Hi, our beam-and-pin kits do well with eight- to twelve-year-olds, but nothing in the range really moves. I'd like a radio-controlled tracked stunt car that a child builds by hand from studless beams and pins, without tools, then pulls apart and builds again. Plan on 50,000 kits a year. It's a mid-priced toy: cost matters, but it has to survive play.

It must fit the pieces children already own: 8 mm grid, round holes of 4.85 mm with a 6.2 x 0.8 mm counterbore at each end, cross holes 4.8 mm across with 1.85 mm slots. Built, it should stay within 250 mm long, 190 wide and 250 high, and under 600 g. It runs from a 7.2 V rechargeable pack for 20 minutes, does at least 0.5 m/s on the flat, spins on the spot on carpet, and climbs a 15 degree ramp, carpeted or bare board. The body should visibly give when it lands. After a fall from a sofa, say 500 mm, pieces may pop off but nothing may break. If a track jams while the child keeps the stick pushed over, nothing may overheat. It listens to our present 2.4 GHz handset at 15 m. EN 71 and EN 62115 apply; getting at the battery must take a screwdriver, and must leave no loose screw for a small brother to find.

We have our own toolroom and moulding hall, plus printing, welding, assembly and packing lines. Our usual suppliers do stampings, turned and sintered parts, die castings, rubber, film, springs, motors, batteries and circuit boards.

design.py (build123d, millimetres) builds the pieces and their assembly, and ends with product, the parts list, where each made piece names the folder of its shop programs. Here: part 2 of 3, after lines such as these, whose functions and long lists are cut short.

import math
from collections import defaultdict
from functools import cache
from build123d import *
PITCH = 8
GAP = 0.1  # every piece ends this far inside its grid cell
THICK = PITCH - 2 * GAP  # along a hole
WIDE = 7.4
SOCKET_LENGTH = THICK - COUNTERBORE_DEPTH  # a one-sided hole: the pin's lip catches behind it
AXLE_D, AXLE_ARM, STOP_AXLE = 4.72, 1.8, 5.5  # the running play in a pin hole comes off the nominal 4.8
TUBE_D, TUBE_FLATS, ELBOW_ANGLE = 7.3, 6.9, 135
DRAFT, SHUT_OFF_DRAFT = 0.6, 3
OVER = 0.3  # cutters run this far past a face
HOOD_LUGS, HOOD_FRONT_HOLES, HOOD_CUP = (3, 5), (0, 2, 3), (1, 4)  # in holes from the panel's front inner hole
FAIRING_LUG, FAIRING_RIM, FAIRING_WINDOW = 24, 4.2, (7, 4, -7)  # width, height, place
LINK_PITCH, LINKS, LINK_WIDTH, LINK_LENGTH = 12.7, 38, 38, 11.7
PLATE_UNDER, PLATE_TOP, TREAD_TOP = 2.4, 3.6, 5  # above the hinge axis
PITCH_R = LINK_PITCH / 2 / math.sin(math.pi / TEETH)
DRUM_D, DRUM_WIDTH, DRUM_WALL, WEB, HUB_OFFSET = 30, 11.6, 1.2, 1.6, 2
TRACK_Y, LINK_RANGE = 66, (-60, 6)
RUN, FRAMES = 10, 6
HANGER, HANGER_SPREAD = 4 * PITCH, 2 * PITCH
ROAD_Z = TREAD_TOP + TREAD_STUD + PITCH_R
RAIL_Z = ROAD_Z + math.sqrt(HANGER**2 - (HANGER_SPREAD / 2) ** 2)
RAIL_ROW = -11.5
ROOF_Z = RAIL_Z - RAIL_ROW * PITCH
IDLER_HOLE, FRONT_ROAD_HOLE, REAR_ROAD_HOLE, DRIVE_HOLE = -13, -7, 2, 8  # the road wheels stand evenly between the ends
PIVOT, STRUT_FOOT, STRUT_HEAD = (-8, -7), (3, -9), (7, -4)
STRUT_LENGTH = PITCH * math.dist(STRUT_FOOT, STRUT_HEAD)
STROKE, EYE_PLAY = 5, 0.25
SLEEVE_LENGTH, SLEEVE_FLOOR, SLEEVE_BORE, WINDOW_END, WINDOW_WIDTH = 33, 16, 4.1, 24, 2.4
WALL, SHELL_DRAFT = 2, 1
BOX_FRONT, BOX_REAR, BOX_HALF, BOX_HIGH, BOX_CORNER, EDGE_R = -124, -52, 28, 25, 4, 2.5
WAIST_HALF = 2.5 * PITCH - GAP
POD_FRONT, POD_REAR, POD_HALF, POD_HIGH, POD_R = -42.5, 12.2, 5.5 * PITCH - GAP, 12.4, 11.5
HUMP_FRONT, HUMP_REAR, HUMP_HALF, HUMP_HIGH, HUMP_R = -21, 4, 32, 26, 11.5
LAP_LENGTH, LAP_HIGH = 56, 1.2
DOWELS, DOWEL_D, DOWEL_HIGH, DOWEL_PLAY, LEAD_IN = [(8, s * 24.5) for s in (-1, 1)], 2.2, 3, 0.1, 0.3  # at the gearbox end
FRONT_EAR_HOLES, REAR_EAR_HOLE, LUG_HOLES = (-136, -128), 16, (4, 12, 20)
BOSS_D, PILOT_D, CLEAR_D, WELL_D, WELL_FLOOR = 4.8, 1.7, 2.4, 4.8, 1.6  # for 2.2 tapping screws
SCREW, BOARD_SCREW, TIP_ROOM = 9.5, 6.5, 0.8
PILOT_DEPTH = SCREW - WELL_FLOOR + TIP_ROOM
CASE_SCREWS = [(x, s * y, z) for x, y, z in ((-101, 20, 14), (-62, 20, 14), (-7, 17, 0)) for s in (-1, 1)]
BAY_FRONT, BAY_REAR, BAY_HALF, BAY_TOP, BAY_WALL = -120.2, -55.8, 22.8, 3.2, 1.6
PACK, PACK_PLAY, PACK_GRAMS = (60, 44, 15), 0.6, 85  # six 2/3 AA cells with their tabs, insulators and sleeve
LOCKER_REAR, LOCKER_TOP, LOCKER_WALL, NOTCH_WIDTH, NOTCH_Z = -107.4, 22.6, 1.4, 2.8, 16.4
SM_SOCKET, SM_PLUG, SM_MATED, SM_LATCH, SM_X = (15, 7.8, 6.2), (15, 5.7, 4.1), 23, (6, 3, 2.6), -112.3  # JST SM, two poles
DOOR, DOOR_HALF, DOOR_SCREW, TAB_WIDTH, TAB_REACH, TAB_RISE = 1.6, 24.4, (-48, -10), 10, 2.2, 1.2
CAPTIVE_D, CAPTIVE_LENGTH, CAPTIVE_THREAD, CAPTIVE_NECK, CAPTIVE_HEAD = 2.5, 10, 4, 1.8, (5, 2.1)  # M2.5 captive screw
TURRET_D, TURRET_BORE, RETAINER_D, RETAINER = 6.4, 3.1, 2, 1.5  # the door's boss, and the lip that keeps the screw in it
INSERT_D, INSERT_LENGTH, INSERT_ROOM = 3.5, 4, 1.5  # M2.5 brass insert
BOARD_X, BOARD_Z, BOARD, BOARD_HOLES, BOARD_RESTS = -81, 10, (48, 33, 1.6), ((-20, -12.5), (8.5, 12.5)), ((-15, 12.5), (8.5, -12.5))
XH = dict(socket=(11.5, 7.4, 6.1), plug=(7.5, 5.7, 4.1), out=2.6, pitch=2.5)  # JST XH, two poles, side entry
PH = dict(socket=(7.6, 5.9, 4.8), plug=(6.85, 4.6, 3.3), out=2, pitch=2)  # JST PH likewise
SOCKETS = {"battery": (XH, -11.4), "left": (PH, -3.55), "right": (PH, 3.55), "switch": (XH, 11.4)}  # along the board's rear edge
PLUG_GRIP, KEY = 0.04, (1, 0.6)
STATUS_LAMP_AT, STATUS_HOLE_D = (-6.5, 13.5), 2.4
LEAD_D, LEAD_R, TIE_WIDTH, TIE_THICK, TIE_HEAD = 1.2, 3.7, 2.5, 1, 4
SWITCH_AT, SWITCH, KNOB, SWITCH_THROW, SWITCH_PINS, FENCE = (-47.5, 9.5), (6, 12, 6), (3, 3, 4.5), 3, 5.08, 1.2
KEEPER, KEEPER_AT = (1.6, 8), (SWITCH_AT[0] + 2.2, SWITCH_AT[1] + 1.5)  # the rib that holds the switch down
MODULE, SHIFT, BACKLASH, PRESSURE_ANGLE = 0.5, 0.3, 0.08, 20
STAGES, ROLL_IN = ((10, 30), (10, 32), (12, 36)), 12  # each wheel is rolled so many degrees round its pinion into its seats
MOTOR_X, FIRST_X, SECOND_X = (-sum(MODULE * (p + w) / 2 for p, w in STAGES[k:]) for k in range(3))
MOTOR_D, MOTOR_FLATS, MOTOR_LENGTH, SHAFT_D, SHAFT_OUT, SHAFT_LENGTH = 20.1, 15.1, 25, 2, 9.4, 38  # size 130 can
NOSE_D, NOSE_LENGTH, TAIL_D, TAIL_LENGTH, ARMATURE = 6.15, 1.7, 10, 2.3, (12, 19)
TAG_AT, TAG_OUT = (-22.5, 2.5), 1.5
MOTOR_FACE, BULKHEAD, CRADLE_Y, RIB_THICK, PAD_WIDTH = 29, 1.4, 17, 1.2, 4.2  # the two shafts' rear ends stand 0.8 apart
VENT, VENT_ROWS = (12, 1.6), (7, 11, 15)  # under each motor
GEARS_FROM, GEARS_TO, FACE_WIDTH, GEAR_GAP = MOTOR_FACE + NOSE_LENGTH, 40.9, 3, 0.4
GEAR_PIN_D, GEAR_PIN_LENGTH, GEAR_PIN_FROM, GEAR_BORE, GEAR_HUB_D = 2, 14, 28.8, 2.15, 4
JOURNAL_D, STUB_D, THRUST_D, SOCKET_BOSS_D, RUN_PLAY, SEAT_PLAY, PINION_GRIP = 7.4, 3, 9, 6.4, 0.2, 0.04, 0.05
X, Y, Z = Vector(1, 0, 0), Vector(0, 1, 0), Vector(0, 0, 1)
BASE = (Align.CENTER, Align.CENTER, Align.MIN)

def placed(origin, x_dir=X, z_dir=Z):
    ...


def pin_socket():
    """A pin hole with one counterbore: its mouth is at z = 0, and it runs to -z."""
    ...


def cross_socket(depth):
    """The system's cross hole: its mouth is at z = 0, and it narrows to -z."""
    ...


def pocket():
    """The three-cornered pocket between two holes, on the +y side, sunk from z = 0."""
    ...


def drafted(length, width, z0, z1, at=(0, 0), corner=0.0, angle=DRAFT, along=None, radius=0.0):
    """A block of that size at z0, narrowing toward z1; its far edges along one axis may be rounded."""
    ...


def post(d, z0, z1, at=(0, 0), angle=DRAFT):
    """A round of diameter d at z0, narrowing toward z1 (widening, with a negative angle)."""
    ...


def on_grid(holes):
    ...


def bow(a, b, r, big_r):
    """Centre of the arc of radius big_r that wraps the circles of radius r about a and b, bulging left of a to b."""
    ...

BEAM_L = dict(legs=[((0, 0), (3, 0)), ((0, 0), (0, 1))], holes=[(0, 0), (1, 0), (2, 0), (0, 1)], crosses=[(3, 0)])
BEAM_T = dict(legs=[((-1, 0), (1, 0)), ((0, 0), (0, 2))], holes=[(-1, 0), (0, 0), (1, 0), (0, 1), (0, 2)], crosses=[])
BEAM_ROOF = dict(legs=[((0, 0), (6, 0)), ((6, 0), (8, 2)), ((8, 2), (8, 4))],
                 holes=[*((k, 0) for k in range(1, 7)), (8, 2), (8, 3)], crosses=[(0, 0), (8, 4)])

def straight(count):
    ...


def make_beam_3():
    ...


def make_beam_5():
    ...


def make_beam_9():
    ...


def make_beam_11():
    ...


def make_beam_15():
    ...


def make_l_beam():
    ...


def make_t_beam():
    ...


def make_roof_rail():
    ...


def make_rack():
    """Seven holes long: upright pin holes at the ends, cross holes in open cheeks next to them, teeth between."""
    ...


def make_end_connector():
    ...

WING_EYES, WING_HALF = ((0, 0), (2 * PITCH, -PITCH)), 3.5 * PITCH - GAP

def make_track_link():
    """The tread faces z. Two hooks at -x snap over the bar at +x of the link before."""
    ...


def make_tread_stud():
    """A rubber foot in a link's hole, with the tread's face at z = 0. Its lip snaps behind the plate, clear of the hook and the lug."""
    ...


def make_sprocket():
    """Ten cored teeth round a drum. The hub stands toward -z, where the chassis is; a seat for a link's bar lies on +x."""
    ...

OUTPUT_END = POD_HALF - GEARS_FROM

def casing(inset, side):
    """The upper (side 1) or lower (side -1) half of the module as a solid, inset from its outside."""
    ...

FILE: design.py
def rib(x0, x1, y0, y1, tip, root):
    """A rib of that size at its tip, thickening toward its root."""
    return drafted(x1 - x0, abs(y1 - y0), tip, root, ((x0 + x1) / 2, (y0 + y1) / 2), angle=-DRAFT)


def mouth(width, x, y0, y1):
    """The chamfers with which both shells lead a part of that width into its seat on the seam."""
    outer, inner = width / 2 + LEAD_IN, width / 2 - LEAD_IN
    with BuildPart() as chamfers:
        with BuildSketch(Plane.XZ.offset(-max(y0, y1))):
            with Locations((x, 0)):
                Polygon((outer, 0), (inner, 2 * LEAD_IN), (-inner, 2 * LEAD_IN), (-outer, 0), (-inner, -2 * LEAD_IN), (inner, -2 * LEAD_IN), align=None)
        extrude(amount=abs(y1 - y0))
    return chamfers.part


def shaft_seat(d, x, y0, y1):
    return Solid.make_cylinder(d / 2, abs(y1 - y0), Plane((x, y0, 0), z_dir=(0, y1 - y0, 0))) + mouth(d, x, y0, y1)


def shell(side):
    """What both shells share: the wall, the dowels' pads, and half of each motor cradle, gear pin seat and output journal."""
    root, inner, outer = side * HUMP_HIGH, MOTOR_FACE + GAP, MOTOR_FACE + GAP + BULKHEAD
    tail, cradle_end = MOTOR_FACE - MOTOR_LENGTH, MOTOR_X + MOTOR_D / 2
    with BuildPart() as ribs:
        for s in (-1, 1):
            add(rib(POD_FRONT, POD_REAR, s * inner, s * outer, 0, root))
            for x in (FIRST_X, SECOND_X):
                add(rib(x - PAD_WIDTH / 2, x + PAD_WIDTH / 2, s * (GEARS_TO + RUN_PLAY), s * POD_HALF, 0, root))
                add(rib(x - PAD_WIDTH / 2, x + PAD_WIDTH / 2, s * (GEAR_PIN_FROM - 1), s * (inner + GAP), 0, root))
            add(rib(POD_FRONT, cradle_end, s * (CRADLE_Y + 2 * RIB_THICK), s * (CRADLE_Y + 3 * RIB_THICK), 0, root))
            add(rib(MOTOR_X - MOTOR_FLATS / 2, MOTOR_X + MOTOR_FLATS / 2, s * (tail - TAIL_LENGTH + 2 * GAP), s * (tail - 2 * GAP), 0, root))
        add([rib(x - PAD_WIDTH / 2, POD_REAR, y - PAD_WIDTH / 2, y + PAD_WIDTH / 2, 0, root) for x, y in DOWELS])
        add(casing(WALL / 2, side), mode=Mode.INTERSECT)
    with BuildPart() as cans:
        with BuildSketch(Plane.XZ):
            with Locations((MOTOR_X, 0)):
                Circle(MOTOR_D / 2 + GAP)
        extrude(amount=MOTOR_FACE, both=True)
        add(drafted(MOTOR_FLATS + 2 * GAP, 2 * POD_HALF, 0, side * MOTOR_D, (MOTOR_X, 0)), mode=Mode.INTERSECT)
        add(mouth(MOTOR_FLATS + 2 * GAP, MOTOR_X, -MOTOR_FACE + GAP, MOTOR_FACE - GAP))
        Box(-4 * MOTOR_X, 2 * (tail + 1), 2 * MOTOR_D, mode=Mode.SUBTRACT)
    with BuildPart() as part:
        add(casing(0, side))
        add(casing(WALL, side), mode=Mode.SUBTRACT)
        add(ribs.part)
        add([cans.part, shaft_seat(TAIL_D + SEAT_PLAY, MOTOR_X, -tail - OVER, tail + OVER)], mode=Mode.SUBTRACT)
        for s in (-1, 1):
            seats = [shaft_seat(d, x, s * (inner - 1), s * (outer + 1)) for d, x in ((NOSE_D + SEAT_PLAY, MOTOR_X), (STUB_D + RUN_PLAY, 0))]
            seats += [shaft_seat(GEAR_PIN_D + SEAT_PLAY, x, s * (GEAR_PIN_FROM - GAP), s * (GEAR_PIN_FROM + GEAR_PIN_LENGTH + GAP)) for x in (FIRST_X, SECOND_X)]
            add([*seats, shaft_seat(JOURNAL_D + RUN_PLAY, 0, s * GEARS_TO, s * (POD_HALF + 1))], mode=Mode.SUBTRACT)
    return part.part


BOX_MIDDLE = (BOX_FRONT + BOX_REAR) / 2
FOOT_AT = (PITCH * (STRUT_FOOT[0] - DRIVE_HOLE), PITCH * (STRUT_FOOT[1] - RAIL_ROW))
LUG_X = PITCH * (PIVOT[0] - DRIVE_HOLE)


def on_board(x, y):
    return BOARD_X + x, y


def upper_openings():
    """Screw wells and the status lamp's hole, open to the top."""
    holes = [post(STATUS_HOLE_D, BOX_HIGH - WALL - OVER, HUMP_HIGH, on_board(*STATUS_LAMP_AT), -DRAFT)]
    for x, y, z in CASE_SCREWS:
        holes += [post(WELL_D, z + WELL_FLOOR, HUMP_HIGH + 1, (x, y), -DRAFT), post(CLEAR_D, z, z + WELL_FLOOR, (x, y), -DRAFT)]
    return holes


def upper_side_cores(side):
    """The strut's socket, and one side of the front lug's cross holes and pockets."""
    cores = [placed((FOOT_AT[0], side * WAIST_HALF, FOOT_AT[1]), X, Y * side) * pin_socket()]
    cores += [placed((LUG_X, side * THICK / 2, z), X, Y * side) * cross_socket(THICK / 2) for z in LUG_HOLES]
    return cores + [placed((LUG_X, side * THICK / 2, z + PITCH / 2), Z * s, Y * side) * pocket() for z in LUG_HOLES[:-1] for s in (-1, 1)]


def make_upper_shell():
    with BuildPart() as inside:
        add([post(WELL_D + 2 * RIB_THICK, z, HUMP_HIGH, (x, y), -DRAFT) for x, y, z in CASE_SCREWS])
        for s in (-1, 1):
            add(drafted(WIDE + 2 * GAP, PITCH, BOX_HIGH, FOOT_AT[1] - WIDE / 2, (FOOT_AT[0], s * (WAIST_HALF - SOCKET_LENGTH + PITCH / 2)), along=Axis.Y, radius=3.4))
        add(casing(WALL / 2, 1), mode=Mode.INTERSECT)
    with BuildPart() as part:
        add(shell(1))
        add(inside.part)
        add(drafted(*KEEPER, FLOOR + WALL + SWITCH[2] + 1.5 * GAP, BOX_HIGH - WALL / 2, KEEPER_AT, angle=-DRAFT))
        front = LUG_X - THICK / 2
        add(drafted(BOX_FRONT + WALL / 2 - front, THICK, 0, BOX_HIGH - OVER, ((BOX_FRONT + WALL / 2 + front) / 2, 0)))
        with Locations(*[(BOX_MIDDLE, s * (BOX_HALF - WALL), 0) for s in (-1, 1)]):
            Box(LAP_LENGTH + 1, WALL, LAP_HIGH + GAP, align=BASE, mode=Mode.SUBTRACT)
        for at in DOWELS:
            add([post(DOWEL_D + DOWEL_PLAY, 0, DOWEL_HIGH + 1, at), post(DOWEL_D + DOWEL_PLAY + 2 * LEAD_IN, 0, 2 * LEAD_IN, at, 45)], mode=Mode.SUBTRACT)
        for cores in (upper_openings(), upper_side_cores(1), upper_side_cores(-1)):
            for core in cores:
                add(core, mode=Mode.SUBTRACT)
    return part.part


FLOOR = -POD_HIGH
PACK_X = BAY_REAR - PACK_PLAY - PACK[0] / 2


def lower_openings():
    """The battery bay with its stop ribs and the locker above it, the switch's slot, the vents and the insert's hole, open to the underside."""
    with BuildPart() as bay:
        for rear, top in ((BAY_REAR, BAY_TOP), (LOCKER_REAR, LOCKER_TOP)):
            add(drafted(rear - BAY_FRONT, 2 * BAY_HALF, FLOOR, top, ((BAY_FRONT + rear) / 2, 0)))
        stop = PACK_X - PACK[0] / 2 - PACK_PLAY
        add([rib(BAY_FRONT - 1, stop, s * 2 * PITCH, s * (2 * PITCH + RIB_THICK), FLOOR, LOCKER_TOP) for s in (-1, 1)], mode=Mode.SUBTRACT)
    slot = drafted(KNOB[0] + 0.6, KNOB[1] + SWITCH_THROW + 0.6, FLOOR, FLOOR + WALL, SWITCH_AT)
    vents = [drafted(*VENT, FLOOR, FLOOR + WALL + GAP, (MOTOR_X, s * y)) for y in VENT_ROWS for s in (-1, 1)]
    return [bay.part, slot, *vents, post(INSERT_D, FLOOR, FLOOR + INSERT_LENGTH + INSERT_ROOM, DOOR_SCREW)]


def ear_sockets(side):
    sockets = [(x, WAIST_HALF, cross_socket(SOCKET_LENGTH + OVER)) for x in FRONT_EAR_HOLES] + [(REAR_EAR_HOLE, POD_HALF, pin_socket())]
    return [placed((x, side * y, 0), X, Y * side) * socket for x, y, socket in sockets]


def tab_slot():
    return placed((BOX_FRONT, 0, FLOOR + TAB_RISE + (DOOR + OVER) / 2), Y, -X) * drafted(TAB_WIDTH + 0.6, DOOR + OVER, OVER, BOX_FRONT - BAY_FRONT - OVER)


def ear(x0, x1, face, root):
    """A mounting ear on the seam, with holes from x0 to x1, its outer face at y = face and its neck running to x = root."""
    y = face - math.copysign(SOCKET_LENGTH / 2, face)
    with BuildPart() as part:
        with BuildSketch(Plane.XZ.offset(-y)):
            with Locations(((x0 + x1) / 2, 0)):
                SlotCenterToCenter(x1 - x0, WIDE) if x1 > x0 else Circle(WIDE / 2)
            near = min((x0, x1), key=lambda x: abs(x - root))
            with Locations(((near + root) / 2, 0)):
                Rectangle(abs(root - near), WIDE / 2, align=(Align.CENTER, Align.MAX))
        extrude(amount=PITCH, both=True)
        with BuildSketch():
            with Locations((x0, y)):
                Rectangle(8 * PITCH, SOCKET_LENGTH)
        extrude(amount=PITCH, both=True, taper=DRAFT, mode=Mode.INTERSECT)
    return part.part


def make_lower_shell():
    inner_floor, bay_roof = FLOOR + WALL / 2, BAY_TOP + BAY_WALL
    board_bosses = [(*on_board(*at), BOARD_Z) for at in BOARD_HOLES]
    locker_front, locker_rear, locker_half = BAY_FRONT - LOCKER_WALL + OVER, LOCKER_REAR + LOCKER_WALL - OVER, BAY_HALF + LOCKER_WALL - OVER - 2 * GAP
    with BuildPart() as part:
        add(shell(-1))
        add(rib(BAY_FRONT - BAY_WALL + GAP, BAY_REAR + BAY_WALL - GAP, -BAY_HALF - BAY_WALL + OVER, BAY_HALF + BAY_WALL - OVER, bay_roof, inner_floor))
        add(rib(BOX_FRONT + WALL / 2, BOX_REAR - WALL + OVER, -BAY_HALF - 1, BAY_HALF + 1, 0, FLOOR + WALL - GAP))
        add(rib(locker_front, locker_rear, -locker_half, locker_half, LOCKER_TOP, BAY_TOP))
        add(drafted(2 * WALL, NOTCH_WIDTH, NOTCH_Z - LEAD_D / 2 - GAP, LOCKER_TOP, (LOCKER_REAR, SOCKETS["battery"][1]), angle=-DRAFT), mode=Mode.SUBTRACT)
        add([post(BOSS_D - OVER, z, BAY_TOP + 1 if z else inner_floor, (x, y), -DRAFT) for x, y, z in CASE_SCREWS + board_bosses])
        add([post(WALL, BOARD_Z, BAY_TOP + 1, on_board(*at), -DRAFT) for at in BOARD_RESTS])
        for at in DOWELS:
            add([post(DOWEL_D, 0, DOWEL_HIGH - LEAD_IN, at), post(DOWEL_D - 2 * LEAD_IN - GAP, DOWEL_HIGH, DOWEL_HIGH - LEAD_IN, at, -45)])
        add(post(2 * INSERT_D, FLOOR + INSERT_LENGTH + INSERT_ROOM + RIB_THICK, inner_floor, DOOR_SCREW, -DRAFT))
        add(drafted(SWITCH[0] + 2 * (FENCE + GAP), SWITCH[1] + 2 * (FENCE + GAP), inner_floor, FLOOR + WALL + 2.8, SWITCH_AT))
        with Locations((*SWITCH_AT, FLOOR + WALL)):
            Box(SWITCH[0] + 2 * GAP, SWITCH[1] + 2 * GAP, SWITCH[2], align=BASE, mode=Mode.SUBTRACT)
        with Locations(*[(BOX_MIDDLE, s * (BOX_HALF - WALL + 0.47), 0) for s in (-1, 1)]):
            Box(LAP_LENGTH, 0.94, LAP_HIGH, align=BASE)
        for s in (-1, 1):
            add([ear(*FRONT_EAR_HOLES, s * WAIST_HALF, BOX_FRONT + WALL / 2), ear(REAR_EAR_HOLE, REAR_EAR_HOLE, s * (POD_HALF - GAP), POD_REAR - WALL + OVER)])
        add([post(PILOT_D + GAP, z, z - PILOT_DEPTH + (SCREW - BOARD_SCREW if z == BOARD_Z else 0), (x, y)) for x, y, z in CASE_SCREWS + board_bosses], mode=Mode.SUBTRACT)
        for core in (*lower_openings(), *ear_sockets(1), *ear_sockets(-1), tab_slot()):
            add(core, mode=Mode.SUBTRACT)
    return part.part


DOOR_EDGE, TURRET = BAY_FRONT + OVER, CAPTIVE_LENGTH - INSERT_LENGTH


def turret_bore():
    """The room that the undone screw's thread drops into, and the hole in the lip below it."""
    with BuildPart() as bore:
        add(post(TURRET_BORE, 0, RETAINER - TURRET, DOOR_SCREW))
        with Locations((*DOOR_SCREW, -TURRET)):
            Cylinder(RETAINER_D / 2, RETAINER, align=BASE)
    return bore.part


def make_battery_door():
    """Lies under the bay, its top at z = 0. A tab hooks into the front wall, and a captive screw holds the tail.
    The screw is driven through the turret's lip once; from then on it spins on its neck, and its thread stops on the lip."""
    with BuildPart() as part:
        with BuildSketch():
            with Locations((DOOR_EDGE, 0)):
                RectangleRounded(BAY_REAR + BAY_WALL - DOOR_EDGE, 2 * DOOR_HALF, 2, align=(Align.MIN, Align.CENTER))
            SlotCenterPoint((BAY_REAR, DOOR_SCREW[1]), DOOR_SCREW, PITCH)
        extrude(amount=-DOOR)
        add(post(TURRET_D, -DOOR, -TURRET, DOOR_SCREW, SHELL_DRAFT))
        add(turret_bore(), mode=Mode.SUBTRACT)
        with BuildSketch(Plane.XZ):
            low, high, tip = TAB_RISE + GAP, TAB_RISE + GAP + DOOR, DOOR_EDGE - TAB_REACH
            Polygon((DOOR_EDGE, 0), (DOOR_EDGE + RIB_THICK, 0), (DOOR_EDGE + RIB_THICK, high), (tip + OVER, high), (tip, high - OVER),
                    (tip, low + OVER), (tip + OVER, low), (DOOR_EDGE, low), align=None)
        extrude(amount=TAB_WIDTH / 2, both=True)
    return part.part


def make_board():
    with BuildPart() as part:
        with BuildSketch():
            Rectangle(*BOARD[:2])
            with Locations(*BOARD_HOLES):
                Circle(CLEAR_D / 2, mode=Mode.SUBTRACT)
        extrude(amount=BOARD[2])
    return part.part


# ======== Bought parts


def make_motor():
    """The can, with its front face at z = 0 and two solder tags on the flat at -x."""
    with BuildPart() as part:
        with BuildSketch():
            Circle(MOTOR_D / 2)
            Rectangle(MOTOR_FLATS, MOTOR_D + 1, mode=Mode.INTERSECT)
        extrude(amount=-MOTOR_LENGTH)
        Cylinder(NOSE_D / 2, NOSE_LENGTH, align=BASE)
        with Locations((0, 0, -MOTOR_LENGTH - TAIL_LENGTH)):
            Cylinder(TAIL_D / 2, TAIL_LENGTH, align=BASE)
        with Locations(*[(-MOTOR_FLATS / 2, s * TAG_AT[1], TAG_AT[0]) for s in (-1, 1)]):
            Box(2 * TAG_OUT, 1.6, 0.4)
        with Locations((0, 0, SHAFT_OUT - SHAFT_LENGTH)):
            Cylinder(SHAFT_D / 2 + 0.03, SHAFT_LENGTH, align=BASE, mode=Mode.SUBTRACT)
        with Locations((0, 0, -MOTOR_LENGTH / 2)):
            Cylinder(ARMATURE[0] / 2 + OVER, ARMATURE[1] + 2 * GAP, mode=Mode.SUBTRACT)
    return part.part


def make_rotor():  # the knurl that grips the pinion is left off
    with BuildPart() as part:
        with Locations((0, 0, SHAFT_OUT - SHAFT_LENGTH)):
            Cylinder(SHAFT_D / 2, SHAFT_LENGTH, align=BASE)
        with Locations((0, 0, -MOTOR_LENGTH / 2)):
            Cylinder(ARMATURE[0] / 2, ARMATURE[1])
        chamfer(part.edges().group_by(Axis.Z)[-1], 0.2)
    return part.part


def make_gear_pin():
    with BuildPart() as part:
        Cylinder(GEAR_PIN_D / 2, GEAR_PIN_LENGTH, align=BASE)
        chamfer(part.edges().filter_by(GeomType.CIRCLE), 0.2)
    return part.part


def tapping_screw(length):
    """Size 2.2, pan head."""
    with BuildPart() as part:
        with BuildSketch(Plane.XZ):
            Polygon((0, -length), (0.2, -length), (1.1, 1.76 - length), (1.1, 0), (2.1, 0), (2.1, 1.06), (1.4, 1.83), (0, 1.83), align=None)
        revolve(axis=Axis.Z)
        with BuildSketch(Plane.XY.offset(1.83)):
            Rectangle(2.2, 0.5)
            Rectangle(0.5, 2.2)
        extrude(amount=-1, mode=Mode.SUBTRACT)
    return part.part


def make_screw():
    return tapping_screw(SCREW)


def make_board_screw():
    return tapping_screw(BOARD_SCREW)


def make_door_screw():
    """A captive pan-head screw: only its tip is threaded, and the neck behind is thinner than the thread's core."""
    r, neck, (head_d, head) = CAPTIVE_D / 2, CAPTIVE_THREAD - CAPTIVE_LENGTH, CAPTIVE_HEAD
    with BuildPart() as part:
        with BuildSketch(Plane.XZ):
            Polygon((0, -CAPTIVE_LENGTH), (r - LEAD_IN, -CAPTIVE_LENGTH), (r, LEAD_IN - CAPTIVE_LENGTH), (r, neck), (CAPTIVE_NECK / 2, neck),
                    (CAPTIVE_NECK / 2, 0), (head_d / 2, 0), (head_d / 2, head), (0, head), align=None)
        revolve(axis=Axis.Z)
        fillet(part.edges().group_by(Axis.Z)[-1], head / 2)
        with BuildSketch(Plane.XY.offset(head)):
            Rectangle(CAPTIVE_D, 0.6)
            Rectangle(0.6, CAPTIVE_D)
        extrude(amount=-1.2, mode=Mode.SUBTRACT)
    return part.part


def make_insert():
    with BuildPart() as part:
        with BuildSketch():
            Circle(INSERT_D / 2)
            Circle(CAPTIVE_D / 2, mode=Mode.SUBTRACT)
        extrude(amount=-INSERT_LENGTH)
    return part.part


def make_battery():
    with BuildPart() as part:
        Box(*PACK, align=BASE)
        fillet(part.edges().filter_by(Axis.X), PACK[2] / 2 - 0.5)
    return part.part


def plug(size, out):
    """A crimp housing with a key along its top. It stands so far out of its socket's mouth, which is at x = 0 and faces +x."""
    length, _, high = size
    with BuildPart() as part:
        with Locations((out - length / 2, 0, 0)):
            Box(*size)
            with Locations((0, 0, high / 2)):
                Box(length, *KEY, align=BASE)
    return part.part


def socket(size, plug_size, out):
    """The shroud for that plug, with a slot for its key."""
    length, width, high = plug_size
    with BuildPart() as part:
        Box(*size, align=(Align.MAX, Align.CENTER, Align.CENTER))
        with Locations((out - length / 2, 0, 0)):
            Box(length, width - PLUG_GRIP, high - PLUG_GRIP, mode=Mode.SUBTRACT)
            Box(length, KEY[0] + 2 * GAP, size[2], align=BASE, mode=Mode.SUBTRACT)
    return part.part


def make_battery_socket():
    return socket(SM_SOCKET, SM_PLUG, SM_MATED - SM_SOCKET[0])


def make_battery_plug():  # the thumb latch is drawn without its hook
    out = SM_MATED - SM_SOCKET[0]
    with BuildPart() as part:
        add(plug(SM_PLUG, out))
        with Locations((out / 2, 0, SM_PLUG[2] / 2)):
            Box(*SM_LATCH, align=BASE)
    return part.part


def make_power_socket():
    return socket(XH["socket"], XH["plug"], XH["out"])


def make_power_plug():
    return plug(XH["plug"], XH["out"])


def make_motor_socket():
    return socket(PH["socket"], PH["plug"], PH["out"])


def make_motor_plug():
    return plug(PH["plug"], PH["out"])


def make_cable_tie():
    """Drawn tight round two leads that run along x; its head points up."""
    with BuildPart() as part:
        with BuildSketch(Plane.YZ):
            SlotCenterToCenter(LEAD_D, LEAD_D + 2 * TIE_THICK)
            with Locations((0, LEAD_D / 2 + TIE_THICK / 2)):
                Rectangle(TIE_HEAD, TIE_HEAD - TIE_THICK, align=(Align.CENTER, Align.MIN))
            SlotCenterToCenter(LEAD_D, LEAD_D, mode=Mode.SUBTRACT)
        extrude(amount=TIE_WIDTH)
    return part.part


def make_switch():  # the outline of a common miniature slide switch; its contacts and detent are left off
    with BuildPart() as part:
        Box(*SWITCH, align=BASE)
        Box(KNOB[0] + 2 * GAP, KNOB[1] + SWITCH_THROW, 1, align=BASE, mode=Mode.SUBTRACT)
        with Locations((0, 0, 1)):
            Box(KNOB[0] + 1 + 2 * GAP, KNOB[1] + SWITCH_THROW + 2, 2 + 2 * GAP, align=BASE, mode=Mode.SUBTRACT)
        with Locations(*[(0, y, SWITCH[2]) for y in (-SWITCH_PINS / 2, SWITCH_PINS / 2)]):
            Box(1.4, 0.5, 2, align=BASE)
    return part.part


def make_switch_knob():
    with BuildPart() as part:
        with Locations((0, 0, 1 + GAP)):
            Box(KNOB[0] + 1, KNOB[1] + 2, 2, align=BASE)
            Box(*KNOB, align=(Align.CENTER, Align.CENTER, Align.MAX))
    return part.part


# ======== The kit: each piece's shape, material and colour

ABS, POM, NYLON = "ABS", "acetal (POM)", "PA6"
ORANGE, GREY, BLACK, WHITE, BLUE, SILVER, PALE = (f"#{c} plastic" for c in ("f5861f", "4b4b4b", "1d1d1d", "f4f4f4", "2b56a8", "8b8e93", "aeafb2"))
MADE = {
    "Track link": ("track_link", POM, SILVER), "Tread stud": ("tread_stud", "rubber (EPDM)", BLACK),
    "Orange sprocket": ("sprocket", ABS, ORANGE), "Black sprocket": ("sprocket", ABS, BLACK),
    "Black beam 3": ("beam_3", ABS, BLACK), "Grey beam 3": ("beam_3", ABS, GREY), "Black beam 5": ("beam_5", ABS, BLACK),
    "Orange beam 5": ("beam_5", ABS, ORANGE), "Grey beam 9": ("beam_9", ABS, GREY), "Black beam 11": ("beam_11", ABS, BLACK),
    "Orange beam 11": ("beam_11", ABS, ORANGE), "Black beam 15": ("beam_15", ABS, BLACK), "Grey L beam": ("l_beam", ABS, GREY),
    "White L beam": ("l_beam", ABS, WHITE), "White T beam": ("t_beam", ABS, WHITE), "Roof rail": ("roof_rail", ABS, ORANGE),
    "Rack": ("rack", ABS, "#2e2e2e plastic"), "End connector": ("end_connector", ABS, GREY), "Straight connector": ("straight_connector", ABS, GREY),
    "Elbow connector": ("elbow_connector", ABS, GREY), "Whip holder": ("whip_holder", ABS, GREY), "Axle joiner": ("axle_joiner", ABS, GREY),
    "Forked block": ("forked_block", ABS, GREY), "Cross block": ("cross_block", ABS, GREY), "Bush": ("bush", ABS, BLACK),
    "Half bush": ("half_bush", ABS, GREY), "Spacer": ("spacer", ABS, GREY),
    "Axle 2": ("axle_2", POM, BLACK), "Axle 3": ("axle_3", POM, PALE), "Axle 5": ("axle_5", POM, PALE), "Stop axle": ("stop_axle", POM, PALE),
    "Axle 7": ("axle_7", POM, PALE), "Pin": ("pin", POM, BLACK), "Long pin": ("long_pin", POM, BLUE), "Blue axle pin": ("axle_pin", POM, BLUE),
    "Black axle pin": ("axle_pin", POM, BLACK), "Long axle pin": ("long_axle_pin", POM, BLACK), "Stud pin": ("stud_pin", POM, BLUE),
    "Ball pin": ("ball_pin", POM, ORANGE), "Ring pin": ("ring_pin", POM, BLACK), "Lamp stud": ("lamp", "PC", "clear"), "Whip": ("whip", "HDPE", GREY),
    "Left hood panel": ("left_hood", ABS, ORANGE), "Right hood panel": ("right_hood", ABS, ORANGE), "Side fairing": ("side_fairing", ABS, ORANGE),
    "Wing": ("wing", ABS, GREY), "Strut sleeve": ("strut_sleeve", ABS, GREY), "Strut plunger": ("strut_plunger", POM, GREY),
    "Strut spring": ("spring", "spring steel", "blackened steel"),
    "Upper shell": ("upper_shell", ABS, PALE), "Lower shell": ("lower_shell", ABS, PALE), "Battery door": ("battery_door", ABS, PALE),
    "Pinion": ("pinion", POM, WHITE), "First gear": ("first_gear", NYLON, WHITE), "Second gear": ("second_gear", POM, WHITE),
    "Output gear": ("output_gear", NYLON, WHITE), "Receiver board": ("board", "FR4", "green"),
}
MOTOR, SLIDE_SWITCH = "brushed DC motor, size 130, knurled shaft, 7.2 V 13000 rpm, 0.4 A running, 1.3 A stalled", "slide switch 30 V 3 A with detent"

BOUGHT = {
    "Motor": {"bought": MOTOR, "material": "steel", "finish": "zinc steel", "grams": 12},
    "Motor rotor": {"bought": MOTOR, "material": "steel", "finish": "steel", "grams": 5},
    "Gear pin": {"bought": f"ISO2338 {GEAR_PIN_D}x{GEAR_PIN_LENGTH}"},
    "Screw": {"bought": f"TAPPING 2.2x{SCREW}"},
    "Board screw": {"bought": f"TAPPING 2.2x{BOARD_SCREW}"},
    "Door screw": {"bought": f"captive pan-head screw M{CAPTIVE_D} x {CAPTIVE_LENGTH}, cross recess, with a waisted shank", "material": "steel", "finish": "zinc steel", "grams": 0.5,
                   "threads": [{"male": True, "d": CAPTIVE_D, "pitch": 0.45, "from": [0, 0, CAPTIVE_THREAD - CAPTIVE_LENGTH], "to": [0, 0, -CAPTIVE_LENGTH]}]},
    "Door insert": {"bought": f"INSERT M{CAPTIVE_D}x{INSERT_LENGTH}"},
    "Battery pack": {"bought": "NiMH battery pack 7.2 V 300 mAh, six sleeved 2/3 AA cells with a 1.75 A resettable strap fuse", "finish": "#3f9b4a plastic", "grams": PACK_GRAMS},
    "Battery socket": {"bought": "JST SMR-02V-B wire-to-wire socket, 2 poles, 3 A", "material": NYLON, "finish": BLACK, "grams": 0.6},
    "Battery plug": {"bought": "JST SMP-02V-BC keyed plug with thumb latch, 2 poles, 3 A", "material": NYLON, "finish": BLACK, "grams": 0.5},
    "Power socket": {"bought": "JST S2B-XH-A socket, 2 poles, 3 A", "material": NYLON, "finish": WHITE, "grams": 0.4},
    "Power plug": {"bought": "JST XHP-2 keyed plug, 2 poles, 3 A", "material": NYLON, "finish": WHITE, "grams": 0.3},
    "Motor socket": {"bought": "JST S2B-PH-K-S socket, 2 poles, 2 A", "material": NYLON, "finish": WHITE, "grams": 0.2},
    "Motor plug": {"bought": "JST PHR-2 keyed plug, 2 poles, 2 A", "material": NYLON, "finish": WHITE, "grams": 0.1},
    "Cable tie": {"bought": f"cable tie {TIE_WIDTH} x 60", "material": NYLON, "finish": WHITE, "grams": 0.1},
    "Switch": {"bought": SLIDE_SWITCH, "material": "steel", "finish": "zinc steel", "grams": 1.2},
    "Switch knob": {"bought": SLIDE_SWITCH, "material": POM, "finish": BLACK, "grams": 0.1},
}

# Where each shape has holes (their middles) and what it has to go into them (from x to x along its axis)
BEAMS = {"l_beam": BEAM_L, "t_beam": BEAM_T, "roof_rail": BEAM_ROOF, **{f"beam_{n}": straight(n) for n in (3, 5, 9, 11, 15)}}
HOOD_HOLES = {"round": [*((0, PITCH * k, -PITCH) for k in HOOD_FRONT_HOLES), (*on_grid([HOOD_CUP])[0], -PITCH)], "cross": [(PITCH * k, 0, 0) for k in HOOD_LUGS]}
HOLES = {
    **{shape: {"round": on_grid(b["holes"]), "cross": on_grid(b["crosses"])} for shape, b in BEAMS.items()},
    **{shape: {"round": [(0, 0)], "cross": [(Rot(0, 0, a) * Pos(PITCH, 0)).position for a in angles]}
       for shape, angles in (("end_connector", [0]), ("straight_connector", [0, 180]), ("elbow_connector", [0, ELBOW_ANGLE]))},
    **{shape: {"round": [(0, 0)]} for shape in ("spacer", "ring_pin", "strut_sleeve", "strut_plunger")},
    **{shape: {"cross": [(0, 0)]} for shape in ("bush", "half_bush")},
    "whip_holder": {"cross": [(0, 0), (PITCH, 0)]}, "axle_joiner": {"cross": on_grid([(-0.5, 0), (0.5, 0)])},
    "rack": {"round": on_grid([(-3, 0), (3, 0)]), "cross": on_grid([(-2, 0), (2, 0)])},
    "forked_block": {"round": [(0, 0)], "cross": on_grid([(-1, 0), (1, 0)])}, "cross_block": {"round": [(0, 0)], "cross": [(PITCH, 0)]},
    "sprocket": {"cross": [(0, 0, -HUB_OFFSET)]}, "output_gear": {"cross": [(0, 0, OUTPUT_END - THICK / 2)]}, "lamp": {"tube": [(0, 0, 1)]},
    "right_hood": HOOD_HOLES, "left_hood": {kind: [(x, -y, z) for x, y, z in spots] for kind, spots in HOOD_HOLES.items()},
    "side_fairing": {"round": [(s * FAIRING_LUG + t * PITCH / 2, 0) for s in (-1, 1) for t in (-1, 1)]},
    "wing": {"round": [p for s in (-1, 1) for p in ((s * 3 * PITCH, *WING_EYES[0]), (s * 2 * PITCH, *WING_EYES[1]))]},
    "upper_shell": {"round": [(FOOT_AT[0], s * 2 * PITCH, FOOT_AT[1]) for s in (-1, 1)], "cross": [(LUG_X, 0, z) for z in LUG_HOLES]},
    "lower_shell": {"round": [(REAR_EAR_HOLE, s * 5 * PITCH) for s in (-1, 1)], "cross": [(FRONT_EAR_HOLES[0], s * 2 * PITCH) for s in (-1, 1)]},
}
SHANKS = {
    "pin": [("lip", -1, 1)], "long_pin": [("lip", -1, 0), ("tube", 0, 1), ("lip", 1, 2)], "axle_pin": [("axle", -1, 0), ("lip", 0, 1)],
    "long_axle_pin": [("axle", -2, 0), ("lip", 0, 1)], "stud_pin": [("stud", -0.2, 0), ("lip", 0, 1)], "ball_pin": [("lip", 0, 1)],
    "ring_pin": [("lip", 0.5, 1.5)], "whip": [("axle", -0.5, 0.5)], "stop_axle": [("axle", 0, STOP_AXLE)],
    **{f"axle_{n}": [("axle", -n / 2, n / 2)] for n in (2, 3, 5, 7)},
}
GRIPS = {("lip", "round"): "snap", ("tube", "round"): "press", ("axle", "cross"): "press", ("stud", "tube"): "press"}

places, bodies, joins = defaultdict(list), defaultdict(list, chassis=[]), []


class Build:
    """A run of building steps: the whole car, or a group that is built aside first."""

    def __init__(self, name, body):
        self.name, self.body, self.steps = name, body, []

    def step(self, copies, come, travel, **how):
        self.steps.append({"put": copies, **({"from": list(come), "travel": travel} if come else {}), **how})

    def copy(self, piece, place, body=None):
        places[piece].append(place)
        bodies[body or self.body].append(name := f"{piece}-{len(places[piece])}")
        return name

    def put(self, piece, place, come=None, body=None, travel=16 * PITCH, **how):
        self.step([name := self.copy(piece, place, body)], come, travel, **how)
        return name

    def take(self, group, come, travel=16 * PITCH, **how):
        self.steps.append({"group": group.name, "steps": group.steps})
        self.step([f"@{group.name}"], come, travel, **how)

    def beam(self, piece, at, come=None, along=X, leg=None):
        """A beam from its first hole; leg is the way that a bent beam's second leg points."""
        return self.put(piece, placed(at, along, along.cross(leg) if leg else Y), come)

    def pin(self, piece, at, along, come=None, body=None, across=None):
        """A pin or axle about its collar or middle; along is the way that its (longer) lipped prong points."""
        return self.put(piece, placed(at, along, across or (X if abs(along.Z) > 0.9 else Z)), come, body)


def hole(x, y, z):
    return Vector(PITCH * x, PITCH * y, ROOF_Z + PITCH * z)


def kit_joins():
    """A join wherever a pin, axle or stud lies in a hole that grips it."""
    shapes = [(f"{piece}-{k}", MADE[piece][0], place) for piece in places if piece in MADE for k, place in enumerate(places[piece], 1)]
    holes = [(name, kind, (place * Pos(Vector(p))).position) for name, shape, place in shapes for kind, spots in HOLES.get(shape, {}).items() for p in spots]
    found = {}
    for name, shape, place in shapes:
        for part, x0, x1 in SHANKS.get(shape, ()):
            origin, along = place.position, place.x_axis.direction
            for other, kind, spot in holes:
                if (part, kind) in GRIPS and (spot - origin).cross(along).length < GAP and x0 < (spot - origin).dot(along) / PITCH < x1:
                    found[name, other] = GRIPS[part, kind]
    return [[*pair, how] for pair, how in found.items()]


# ======== The track's path

SIDES = {"left": -1, "right": 1}
WHEELS = {"drive": (DRIVE_HOLE, RAIL_Z), "rear road wheel": (REAR_ROAD_HOLE, ROAD_Z), "front road wheel": (FRONT_ROAD_HOLE, ROAD_Z), "idler": (IDLER_HOLE, RAIL_Z)}


@cache
def track_hinges(run=0.0):
    """The hinges, clockwise from the top of the drive sprocket, after the top run has gone so far (under one pitch) toward the nose.
    The slack bows the two slanted runs until the last link closes the chain."""
    centres, taut = [Vector(PITCH * x, z) for x, z in WHEELS.values()], 1e6
    heading = lambda v: math.atan2(v.Y, v.X)

    def walk(slack_r):
        arcs, start = [], math.pi / 2
        for a, b, r in zip(centres, centres[1:] + centres[:1], (slack_r, taut, slack_r, taut)):
            middle = bow(a, b, PITCH_R, r)
            arcs += [(a, PITCH_R, start, heading(a - middle)), (middle, r, heading(a - middle), start := heading(b - middle))]
        arcs = [(c, r, first, r * ((first - last) % math.tau)) for c, r, first, last in arcs]

        def point(s):
            for c, r, first, span in 3 * arcs:
                if s <= span:
                    return c + Vector(math.cos(first - s / r), math.sin(first - s / r)) * r
                s -= span

        length = sum(arc[3] for arc in arcs)
        hinges, s = [point(length - run)], length - run
        for _ in range(LINKS):
            for _ in range(5):
                s += LINK_PITCH - (point(s) - hinges[-1]).length
            hinges.append(point(s))
        return hinges[:-1], s + run - 2 * length

    tight, loose = 100 * PITCH_R, 4.1 * PITCH_R
    for _ in range(22):
        hinges, overlap = walk(middle := (tight + loose) / 2)
        tight, loose = (middle, loose) if overlap > 0 else (tight, middle)
    return [Vector(h.X, 0, h.Y) for h in hinges]


def track_bends(hinges):
    """How far the track is bent at each hinge, in degrees; inward is negative."""
    headings = [math.degrees(math.atan2(b.Z - a.Z, b.X - a.X)) for a, b in zip(hinges, hinges[1:] + hinges[:1])]
    return [(b - a + 180) % 360 - 180 for a, b in zip(headings[-1:] + headings, headings)]


def track_pose(frame):
    pitches, part = divmod(frame, FRAMES)
    now = track_hinges(part * LINK_PITCH / FRAMES)
    return [b - a for a, b in zip(track_bends(track_hinges()), track_bends(now[-pitches:] + now[:-pitches]))]


# ======== Building instructions

DRIVE = hole(DRIVE_HOLE, 0, RAIL_ROW)


def in_module(x, y, z):
    return DRIVE + Vector(x, y, z)


def spoke(degrees):
    return Vector(math.cos(math.radians(degrees)), 0, math.sin(math.radians(degrees)))


def socket_mouth(name):
    kind, y = SOCKETS[name]
    return Vector(BOARD_X + BOARD[0] / 2, y, BOARD_Z + BOARD[2] + kind["socket"][2] / 2)


SM_MOUTH = Vector(SM_X, SM_MATED / 2 - SM_SOCKET[0], FLOOR + PACK[2] + SM_SOCKET[2] / 2)
TIE_AT = Vector(LOCKER_REAR + LOCKER_WALL - GAP, SOCKETS["battery"][1], NOTCH_Z)


def rolled_in(x, pinion, wheel):
    """The way of a wheel that is brought into mesh above its seats, and rolled down the pinion at x into them."""
    pitch_point = in_module(x, 0, 0) + spoke(ROLL_IN / 2) * MODULE * pinion / 2
    return {"turn": {"at": list(pitch_point), "axis": list(-Y), "angle": ROLL_IN * (pinion + wheel) / wheel}, "path": [list(spoke(ROLL_IN) * 2 * MODULE), list(Z * 40)]}


def build_gearbox(car, side, s):
    """The motor drops into its cradle, and the gears follow one at a time into their chamfered seats."""
    out, motor = Y * s, Build(f"{side} motor", "chassis")
    angles = [0]  # of the output, second and first gear and the pinion, so that each tooth meets a gap
    for pinion, wheel in STAGES[::-1]:
        angles.append((180 - (angles[-1] - 180) * wheel) / pinion)
    gear_at = lambda x, angle: placed(in_module(x, s * GEARS_FROM, 0), spoke(angle), out)
    face = placed(in_module(MOTOR_X, s * MOTOR_FACE, 0), X, out)
    motor.step([motor.copy("Motor", face), rotor := motor.copy("Motor rotor", face, f"{side} rotor")], None, 0)
    joins.append([motor.put("Pinion", Pos(out * OVER) * gear_at(MOTOR_X, angles[3]), out, f"{side} rotor", 15), rotor, "press"])
    car.take(motor, Z, 40)
    for piece, x, angle, way in (("First gear", FIRST_X, angles[2], rolled_in(MOTOR_X, *STAGES[0])), ("Second gear", SECOND_X, angles[1], rolled_in(FIRST_X, *STAGES[1]))):
        shaft = Build(f"{side} {piece.lower()} on its pin", "chassis")
        shaft.put(piece, gear_at(x, angle), body=f"{side} {piece.lower()}")
        shaft.put("Gear pin", placed(in_module(x, s * GEAR_PIN_FROM, 0), X, out), out, travel=20)
        car.take(shaft, None, **way)
    car.put("Output gear", gear_at(0, angles[0]), body=f"{side} drive", **rolled_in(SECOND_X, *STAGES[2]))


def build_receiver(car):
    """Motors, switch and flying lead come with their plugs on, so nothing is soldered in the shell."""
    receiver, sockets = Build("receiver", "chassis"), []
    board = receiver.put("Receiver board", Pos(in_module(BOARD_X, 0, BOARD_Z)))
    for name, (kind, _) in SOCKETS.items():
        use, place = "Power" if kind is XH else "Motor", Pos(DRIVE + socket_mouth(name))
        sockets.append((use, place, receiver.put(f"{use} socket", place, Z, travel=10)))
    car.take(receiver, Z, 30)
    car.step([car.copy("Board screw", Pos(in_module(*on_board(*at), BOARD_Z + BOARD[2]))) for at in BOARD_HOLES], Z, 20)
    for use, place, shroud in sockets:
        joins.extend([[shroud, board, "solder"], [car.put(f"{use} plug", place, X, travel=10), shroud, "press"]])
    car.put("Cable tie", Pos(DRIVE + TIE_AT), Z, travel=20)


def build_battery(car):
    """The pack is plugged in outside the module; then the plug is stowed, and pack and door follow."""
    pair = Build("battery connector", "chassis")
    place = placed(DRIVE + SM_MOUTH, -Y, Z)
    shroud = pair.put("Battery socket", place)
    joins.append([pair.put("Battery plug", place, -Y, travel=10), shroud, "press"])
    car.take(pair, -Z, 40)
    car.put("Battery pack", Pos(in_module(PACK_X, 0, FLOOR)), -Z, travel=30)
    car.put("Battery door", Pos(in_module(0, 0, FLOOR)), path=[[TAB_REACH - GAP, 0, 0], [0, 0, -20]])
    car.put("Door screw", placed(in_module(*DOOR_SCREW, FLOOR - TURRET), X, -Z), -Z, travel=20)


def build_module(car):
    """The closed drive module, as the factory puts it together."""
    lower = car.put("Lower shell", Pos(DRIVE))
    joins.append([car.put("Door insert", placed(in_module(*DOOR_SCREW, FLOOR), X, -Z), -Z, travel=10), lower, "press"])
    at = in_module(*SWITCH_AT, FLOOR + WALL)
    car.step([car.copy("Switch", Pos(at)), car.copy("Switch knob", Pos(at - Y * SWITCH_THROW / 2), "switch")], Z, 40)
    for side, s in SIDES.items():
        build_gearbox(car, side, s)
    build_receiver(car)
    car.put("Upper shell", Pos(DRIVE), Z, travel=40)
    car.step([car.copy("Screw", Pos(in_module(x, y, z + WELL_FLOOR))) for x, y, z in CASE_SCREWS], Z, 40)
    build_battery(car)


def build_side_frame(car, side, s):
    """Two spliced rails, and a triangle of hangers for each road wheel."""
    out, frame = Y * s, Build(f"{side} frame", "chassis")
    at = lambda x, layer: hole(x, s * layer, RAIL_ROW)
    spread = HANGER_SPREAD / PITCH / 2

    def hanger(wheel, top, layer, come):
        frame.beam("Black beam 5", at(wheel + top, layer), come, Vector(-top * PITCH, 0, ROAD_Z - RAIL_Z).normalized())

    frame.beam("Black beam 5", at(-6, 5))
    for x in (-5, -4, -2):
        frame.pin("Pin", at(x, 5.5), out, out)
    frame.beam("Black beam 11", at(-15, 6), out)
    frame.beam("Black beam 15", at(-4, 6), out)
    frame.pin("Long pin", at(FRONT_ROAD_HOLE + spread, 6.5), -out, out)
    frame.pin("Pin", at(REAR_ROAD_HOLE + spread, 6.5), out, out)
    for wheel in (FRONT_ROAD_HOLE, REAR_ROAD_HOLE):
        hanger(wheel, spread, 7, out)
    for x in (-12, -11, FRONT_ROAD_HOLE - spread, REAR_ROAD_HOLE - spread):
        frame.pin("Pin", at(x, 5.5), out, -out)
    frame.pin("Long pin", at(-10, 5.5), -out, -out)
    frame.beam("Black beam 5", at(IDLER_HOLE, 5), -out)
    for wheel in (FRONT_ROAD_HOLE, REAR_ROAD_HOLE):
        hanger(wheel, -spread, 5, -out)
    frame.beam("Black beam 3", at(-10, 4), -out)
    car.put("Bush", placed(at(-9, 1), X, Y), -Z, travel=20)
    car.pin("Axle 7", at(-9, 4), out, out)
    car.put("Spacer", placed(at(-9, 3), X, Y), out)
    car.pin("Pin", at(10, 5.5), out, out)
    car.take(frame, out)
    car.put("Bush", placed(at(-9, 7), X, Y), out)


def build_wheels(car, side, s, hinges):
    out = Y * s
    for wheel, (x, z) in WHEELS.items():
        body, centre = f"{side} {wheel}", Vector(PITCH * x, 0, z)
        seat = (min(hinges, key=lambda h: round((h - centre).length, 2)) - centre).normalized()
        at = lambda layer: placed(centre + out * PITCH * layer, seat, out)
        if "road" in wheel:
            car.put("Bush", at(6), -Z, body, 20)
        if wheel == "drive":
            car.pin("Axle 5", at(7).position, out, out, body, seat)
        else:
            car.put("Stop axle", placed(at(4.5).position, out, seat), -out, body, STOP_AXLE * PITCH + 1)
        if "road" not in wheel:
            car.put("Bush", at(7), out, body)
        car.put("Black sprocket" if wheel == "front road wheel" else "Orange sprocket", at(TRACK_Y / PITCH), out, body)
        car.put("Bush", at(9), out, body)


def build_cross_member(car):
    """Ties the inner front hangers together under the module, so that the road wheels can't splay."""
    down = Vector(HANGER_SPREAD / 2, 0, ROAD_Z - RAIL_Z).normalized()
    at = lambda layer: hole(FRONT_ROAD_HOLE - HANGER_SPREAD / PITCH / 2, layer, RAIL_ROW) + down * (HANGER - PITCH)
    for s in SIDES.values():
        car.put("Ring pin", placed(at(4 * s), Y * s, X), -Y * s, travel=2 * PITCH)
        car.pin("Pin", at(4 * s) - X * PITCH / 2, X, -X)
    car.put("Grey beam 9", placed(at(-4) - X * PITCH, Y, X), -X)


def build_track(car, side, s, hinges):
    links = []
    for k, (a, b) in enumerate(zip(hinges, hinges[1:] + hinges[:1]), 1):
        outward = (b - a).normalized().cross(Y)
        place, studded = placed((a + b) / 2 + Y * s * TRACK_Y, b - a, outward), Build(f"studded {side} link {k}", f"{side} link {k}")
        links.append(studded.put("Track link", place))
        studs = [studded.copy("Tread stud", place * Pos(0, y, TREAD_TOP)) for y in (-PITCH, PITCH)]
        studded.step(studs, outward, PITCH)
        joins.extend([stud, links[-1], "snap"] for stud in studs)
        car.take(studded, outward, PITCH)
    joins.extend([a, b, "snap"] for a, b in zip(links, links[1:] + links[:1]))


def build_spine(car):
    """The hood's backbone. Its T beam rocks on an axle between two risers on the module."""
    rows = [RAIL_ROW + z / PITCH for z in LUG_HOLES[1:]]
    for z in rows:
        car.pin("Axle 5", hole(PIVOT[0], 0, z), Y, -Y)
    for s in SIDES.values():
        car.beam("Grey L beam", hole(PIVOT[0], s, rows[0]), Y * s, Z, -X)
        for z in rows:
            car.put("Half bush", placed(hole(PIVOT[0], 1.75 * s, z), X, Y), Y * s, travel=2 * PITCH)
    spine = Build("spine", "body")
    spine.beam("Grey beam 9", hole(-13, -1, -5))
    for x in (-13, -11, -9, -7, -5):
        spine.pin("Long pin", hole(x, -0.5, -5), Y, Y)
    spine.beam("White L beam", hole(-13, 0, -5), Y, X, -Z)
    spine.beam("White T beam", hole(PIVOT[0], 0, -5), Y, X, -Z)
    spine.beam("White L beam", hole(-3, 0, -5), Y, -X, Z)
    spine.beam("Grey beam 9", hole(-13, 1, -5), Y)
    spine.pin("Axle 3", hole(-6, 0, -5), Y, Y)
    for x, z in ((-4, -5), (-3, -4)):
        spine.pin("Long pin", hole(x, -0.5, z), Y, -Y)
    for s in SIDES.values():
        spine.beam("Grey L beam", hole(-4, s, -4), Y * s, X, -Z)
    car.take(spine, Z)
    car.pin("Axle 3", hole(PIVOT[0], 0, PIVOT[1]), Y, -Y)


STRUT_WAY = (hole(STRUT_HEAD[0], 0, STRUT_HEAD[1]) - hole(STRUT_FOOT[0], 0, STRUT_FOOT[1])).normalized()


def strut_point(s, along):
    return hole(STRUT_FOOT[0], 3 * s, STRUT_FOOT[1]) + STRUT_WAY * along


def build_cowl(car, side, s):
    """Hood panel, stepped cowl and spring strut of one side, layer by layer outward."""
    out = Y * s
    for k in HOOD_LUGS:
        car.pin("Blue axle pin", hole(k - 13, 1.5 * s, -5), -out, out)
    car.put(f"{side.capitalize()} hood panel", Pos(hole(-13, 2 * s, -5)), out)
    car.pin("Pin", hole(-2, 1.5 * s, -4), out, out)
    car.beam("Grey L beam", hole(0, 2 * s, -4), out, -X, -Z)
    car.pin("Axle 5", hole(-1, 3 * s, -4), out, out)
    car.pin("Long pin", hole(0, 2.5 * s, -4), out, out)
    car.beam("Grey beam 3", hole(-2, 3 * s, -4), out)
    car.pin("Pin", hole(-2, 3.5 * s, -4), out, out)
    car.beam("Orange beam 5", hole(-2, 4 * s, -4), out)
    car.pin("Pin", hole(1, 4.5 * s, -4), out, out)
    strut = Build(f"{side} strut", f"{side} plunger")
    sleeve = strut.put("Strut sleeve", placed(strut_point(s, 0), STRUT_WAY, Y), body=f"{side} sleeve")
    strut.put("Strut spring", placed(strut_point(s, SLEEVE_LENGTH), Y, STRUT_WAY), STRUT_WAY, travel=20)
    joins.append([strut.put("Strut plunger", placed(strut_point(s, STRUT_LENGTH), -STRUT_WAY, Y), STRUT_WAY, travel=40), sleeve, "snap"])
    car.pin("Long axle pin", strut_point(s, 0) - out * PITCH / 2, -out, out, "chassis")
    car.take(strut, out)
    car.put("Half bush", placed(strut_point(s, 0) + out * (0.75 * PITCH + GAP), X, Y), out, "chassis", 2 * PITCH)
    car.pin("Long pin", strut_point(s, STRUT_LENGTH) + out * PITCH / 2, out, out)
    car.put("Spacer", placed(strut_point(s, STRUT_LENGTH) + out * PITCH, X, Y), out)


def build_flank(car, side, s):
    """The sill with its two-piece cab post."""
    out, flank = Y * s, Build(f"{side} flank", "body")
    at = lambda x, z: hole(x, 4.5 * s, z)
    flank.beam("Orange beam 11", hole(-2, 5 * s, -4))
    for x in (3, 4):
        flank.pin("Pin", at(x, -4), out, -out)
    flank.pin("Black axle pin", at(8, -4), out, -out)
    flank.beam("Grey L beam", hole(3, 4 * s, -4), -out, Z, X)
    flank.pin("Blue axle pin", at(3, -1), out, out)
    flank.pin("Pin", at(3, -2), out, out)
    flank.beam("Grey L beam", hole(3, 5 * s, 0), out, -Z, -X)
    for x in (2, 3):
        flank.pin("Pin", at(x, 0), out, -out)
    car.take(flank, out)


def add_lamp(build, at):
    build.pin("Stud pin", at, X, -X)
    build.put("Lamp stud", placed(at, Y, -X), -X)


def build_roof(car):
    """Both roof rails, with the light bar, the header and the wing between them."""
    roof, bar, header = (Build(name, "body") for name in ("roof", "light bar", "header"))
    bar.put("Grey beam 9", placed(hole(4, -4, 1), Y, X))
    for s in SIDES.values():
        bar.put("Ring pin", placed(hole(5, 3 * s, 1), -X, Z), X)
        bar.pin("Pin", hole(5, 3 * s, 0.5), Z, -Z)
        bar.put("Forked block", placed(hole(5, 3 * s, 0), X, Y), -Z)
        for y in (1, 2, 4):
            add_lamp(bar, hole(3.5, y * s, 1))
    header.put("Straight connector", placed(hole(0, 0, 0), Y, Z))
    for s in SIDES.values():
        header.pin("Axle 2", hole(0, 1.5 * s, 0), Y, Y * s)
        header.put("Axle joiner", placed(hole(0, 2.5 * s, 0), Y, Z), Y * s)

    def rail_pins(s):
        for x in (4, 6):
            roof.pin("Blue axle pin", hole(x, 3.5 * s, 0), Y * s, Y)
        roof.pin("Pin", hole(8, 3.5 * s, -3), Y, Y)

    roof.beam("Roof rail", hole(0, -4, 0), None, X, -Z)
    rail_pins(-1)
    roof.take(bar, Y)
    roof.put("Wing", placed(hole(8, 0, -3), -Y, -X), Y)
    rail_pins(1)
    roof.beam("Roof rail", hole(0, 4, 0), Y, X, -Z)
    roof.take(header, -X)
    car.take(roof, Y)


def build_trim(car, side, s):
    """Windscreen pillar, rack with its fairing, and the hood's lamps and ball pin."""
    out, pillar, sill = Y * s, Build(f"{side} pillar", "body"), Build(f"{side} rack", "body")
    top, foot = hole(0, 5 * s, 0), hole(-3, 5 * s, -3)
    middle, up = (top + foot) / 2, (top - foot).normalized()
    pillar.pin("Axle 3", middle, up, across=Y)
    for end, way in ((top, up), (foot, -up)):
        pillar.put("Half bush", placed(middle + way * (PITCH / 4 + OVER), Y, up), way)
        pillar.put("End connector", placed(end, -way, Y), way)
    pillar.pin("Pin", foot - out * PITCH / 2, out, -out)
    pillar.put("End connector", placed(foot - out * PITCH, -Z, Y), -out)
    car.pin("Long axle pin", hole(0, 4.5 * s, 0), out, out)
    car.take(pillar, out)
    sill.put("Rack", Pos(hole(0, 6 * s, -4)))
    for x in (-3, 3):
        sill.pin("Pin", hole(x, 6 * s, -4.5), Z, -Z)
    sill.put("Side fairing", placed(hole(-0.5, 6 * s, -5), -X * s, out), -Z)
    for x in (-2, 2):
        car.pin("Blue axle pin", hole(x, 5.5 * s, -4), -out, out)
    car.take(sill, out)
    for k in HOOD_FRONT_HOLES[1:]:
        add_lamp(car, hole(-13.5, (2 + k) * s, -6))
    car.pin("Ball pin", hole(HOOD_CUP[0] - 13, (2 + HOOD_CUP[1]) * s, -5.5), -Z, Z)
    car.pin("Pin", hole(-13.5, 2 * s, -6), X, -X)


def build_nose_and_whip(car):
    nose = Build("nose bar", "body")
    nose.pin("Axle 7", hole(-14, 0, -7), Y)
    for s in SIDES.values():
        out = Y * s
        nose.put("Cross block", placed(hole(-14, 2 * s, -6), -Z, Y), out)
        nose.put("Axle joiner", placed(hole(-14, 3.5 * s, -7), Y, Z), out)
        nose.pin("Axle 2", hole(-14, 4.5 * s, -7), Y, out)
        nose.put("Elbow connector", placed(hole(-14, 6 * s, -7), out + Z, X * s), out)
    car.take(nose, -X)
    car.pin("Blue axle pin", hole(8.5, 2, -1), X, -X, across=Y)
    car.put("Whip holder", placed(hole(7, 2, -1), X, Z), path=[[-PITCH, 0, 0], [0, 0, 40]])
    car.put("Whip", placed(hole(7, 2, -1), Z, Y), Z)


def build_car():
    car, hinges = Build("car", "chassis"), track_hinges()
    build_module(car)
    for side, s in SIDES.items():
        build_side_frame(car, side, s)
        build_wheels(car, side, s, hinges)
    build_cross_member(car)
    build_spine(car)
    car.body = "body"
    for side, s in SIDES.items():
        build_cowl(car, side, s)
    build_flank(car, "left", -1)
    build_roof(car)
    build_flank(car, "right", 1)
    for side, s in SIDES.items():
        build_trim(car, side, s)
    build_nose_and_whip(car)
    car.body = "chassis"
    for side, s in SIDES.items():
        build_track(car, side, s, hinges)
    return car.steps


def suspension_travel():
    """How far the body turns on its pivot until the struts bottom, in degrees."""
    a, b = (PITCH * math.dist(PIVOT, eye) for eye in (STRUT_FOOT, STRUT_HEAD))
    angle = lambda length: math.degrees(math.acos((a * a + b * b - length * length) / (2 * a * b)))
    return angle(STRUT_LENGTH) - angle(STRUT_LENGTH - STROKE)


def lead(colour, *corners):
    """A wire that runs straight from corner to corner of the module, and is bent to LEAD_R at each."""
    corners = [in_module(*at) for at in corners]
    ways = [(b - a).normalized() for a, b in zip(corners, corners[1:])]
    points = [(corners[0], ways[0])]
    for corner, before, after in zip(corners[1:], ways, ways[1:]):
        half = math.radians(before.get_angle(after)) / 2
        reach, rise = LEAD_R * math.tan(half), LEAD_R / math.cos(half) - LEAD_R
        bend = [(corner - before * reach, before), (corner + (after - before).normalized() * rise, (before + after).normalized()), (corner + after * reach, after)]
        points += [(at, way) for at, way in bend if min((at - other).length for other in (points[-1][0], corners[-1])) > LEAD_D / 2]
    points.append((corners[-1], ways[-1]))
    return {"d": LEAD_D, "finish": f"{colour} plastic", "through": [["chassis", list(at), list(way)] for at, way in points]}


def leads():
    """24 AWG wires, all inside the module: a red and a black one from each plug."""
    wires = []
    for colour, t in (("red", -1), ("black", 1)):
        start = {name: socket_mouth(name) + Vector(kind["out"], t * kind["pitch"] / 2, 0) for name, (kind, _) in SOCKETS.items()}
        for side, s in SIDES.items():
            a, tag = start[side], Vector(MOTOR_X - MOTOR_FLATS / 2 - TAG_OUT, s * (MOTOR_FACE + TAG_AT[0]), -s * t * TAG_AT[1])
            wires.append(lead(colour, a, (tag.X - LEAD_R, a.Y, a.Z), (tag.X - LEAD_R, a.Y, tag.Z), tag))
        a = start["switch"]
        wires.append(lead(colour, a, (SWITCH_AT[0], a.Y, a.Z), (SWITCH_AT[0], SWITCH_AT[1] + t * SWITCH_PINS / 2, FLOOR + WALL + SWITCH[2] + 2)))
        # The flying lead turns back over the board, and enters the locker by the notch, where the tie takes the pull. Drawn out, it holds the socket 20 clear of the bay
        a, tie = start["battery"], TIE_AT + Y * t * LEAD_D / 2
        x, end, low, far = SM_X + t * XH["pitch"] / 2, SM_MATED / 2, SM_MOUTH.Z, BAY_HALF - LEAD_D
        wires.append(lead(colour, a, a + X * LEAD_R, a + (X + 2 * Z) * LEAD_R, (BOARD_X, a.Y, a.Z + 2 * LEAD_R), tie + X * PITCH,
                          (x, tie.Y, NOTCH_Z), (x, far, NOTCH_Z), (x, far, low), (x, end, low)))
        # The pack's own lead lies below it, and goes down in front of the pack
        front, high, y, z = PACK_X - PACK[0] / 2, low + 2 * LEAD_R, PITCH + t * PITCH / 2, FLOOR + PACK[2] / 2
        gap = (front - BAY_FRONT) / 2
        wires.append(lead(colour, (x, -end, low), (x, -end - LEAD_R, low), (x, -end - LEAD_R, high), (front - gap, y, high), (front - gap, y, z + gap), (front, y, z)))
    return wires


if __name__ == "__main__":
    order = build_car()
    joins += kit_joins()

    @cache
    def built(make):
        return make()

    def copies(piece, make):
        return [place * built(make) for place in places[piece]]

    assembly = Compound(children=[
        *copies("Orange sprocket", make_sprocket),  # Orange sprocket
        *copies("Black sprocket", make_sprocket),  # Black sprocket
        *copies("Track link", make_track_link),  # Track link
        *copies("Tread stud", make_tread_stud),  # Tread stud
        *copies("Black beam 3", make_beam_3),  # Black beam 3
        *copies("Grey beam 3", make_beam_3),  # Grey beam 3
        *copies("Black beam 5", make_beam_5),  # Black beam 5
        *copies("Orange beam 5", make_beam_5),  # Orange beam 5
        *copies("Grey beam 9", make_beam_9),  # Grey beam 9
        *copies("Black beam 11", make_beam_11),  # Black beam 11
        *copies("Orange beam 11", make_beam_11),  # Orange beam 11
        *copies("Black beam 15", make_beam_15),  # Black beam 15
        *copies("Grey L beam", make_l_beam),  # Grey L beam
        *copies("White L beam", make_l_beam),  # White L beam
        *copies("White T beam", make_t_beam),  # White T beam
        *copies("Roof rail", make_roof_rail),  # Roof rail
        *copies("Rack", make_rack),  # Rack
        *copies("End connector", make_end_connector),  # End connector
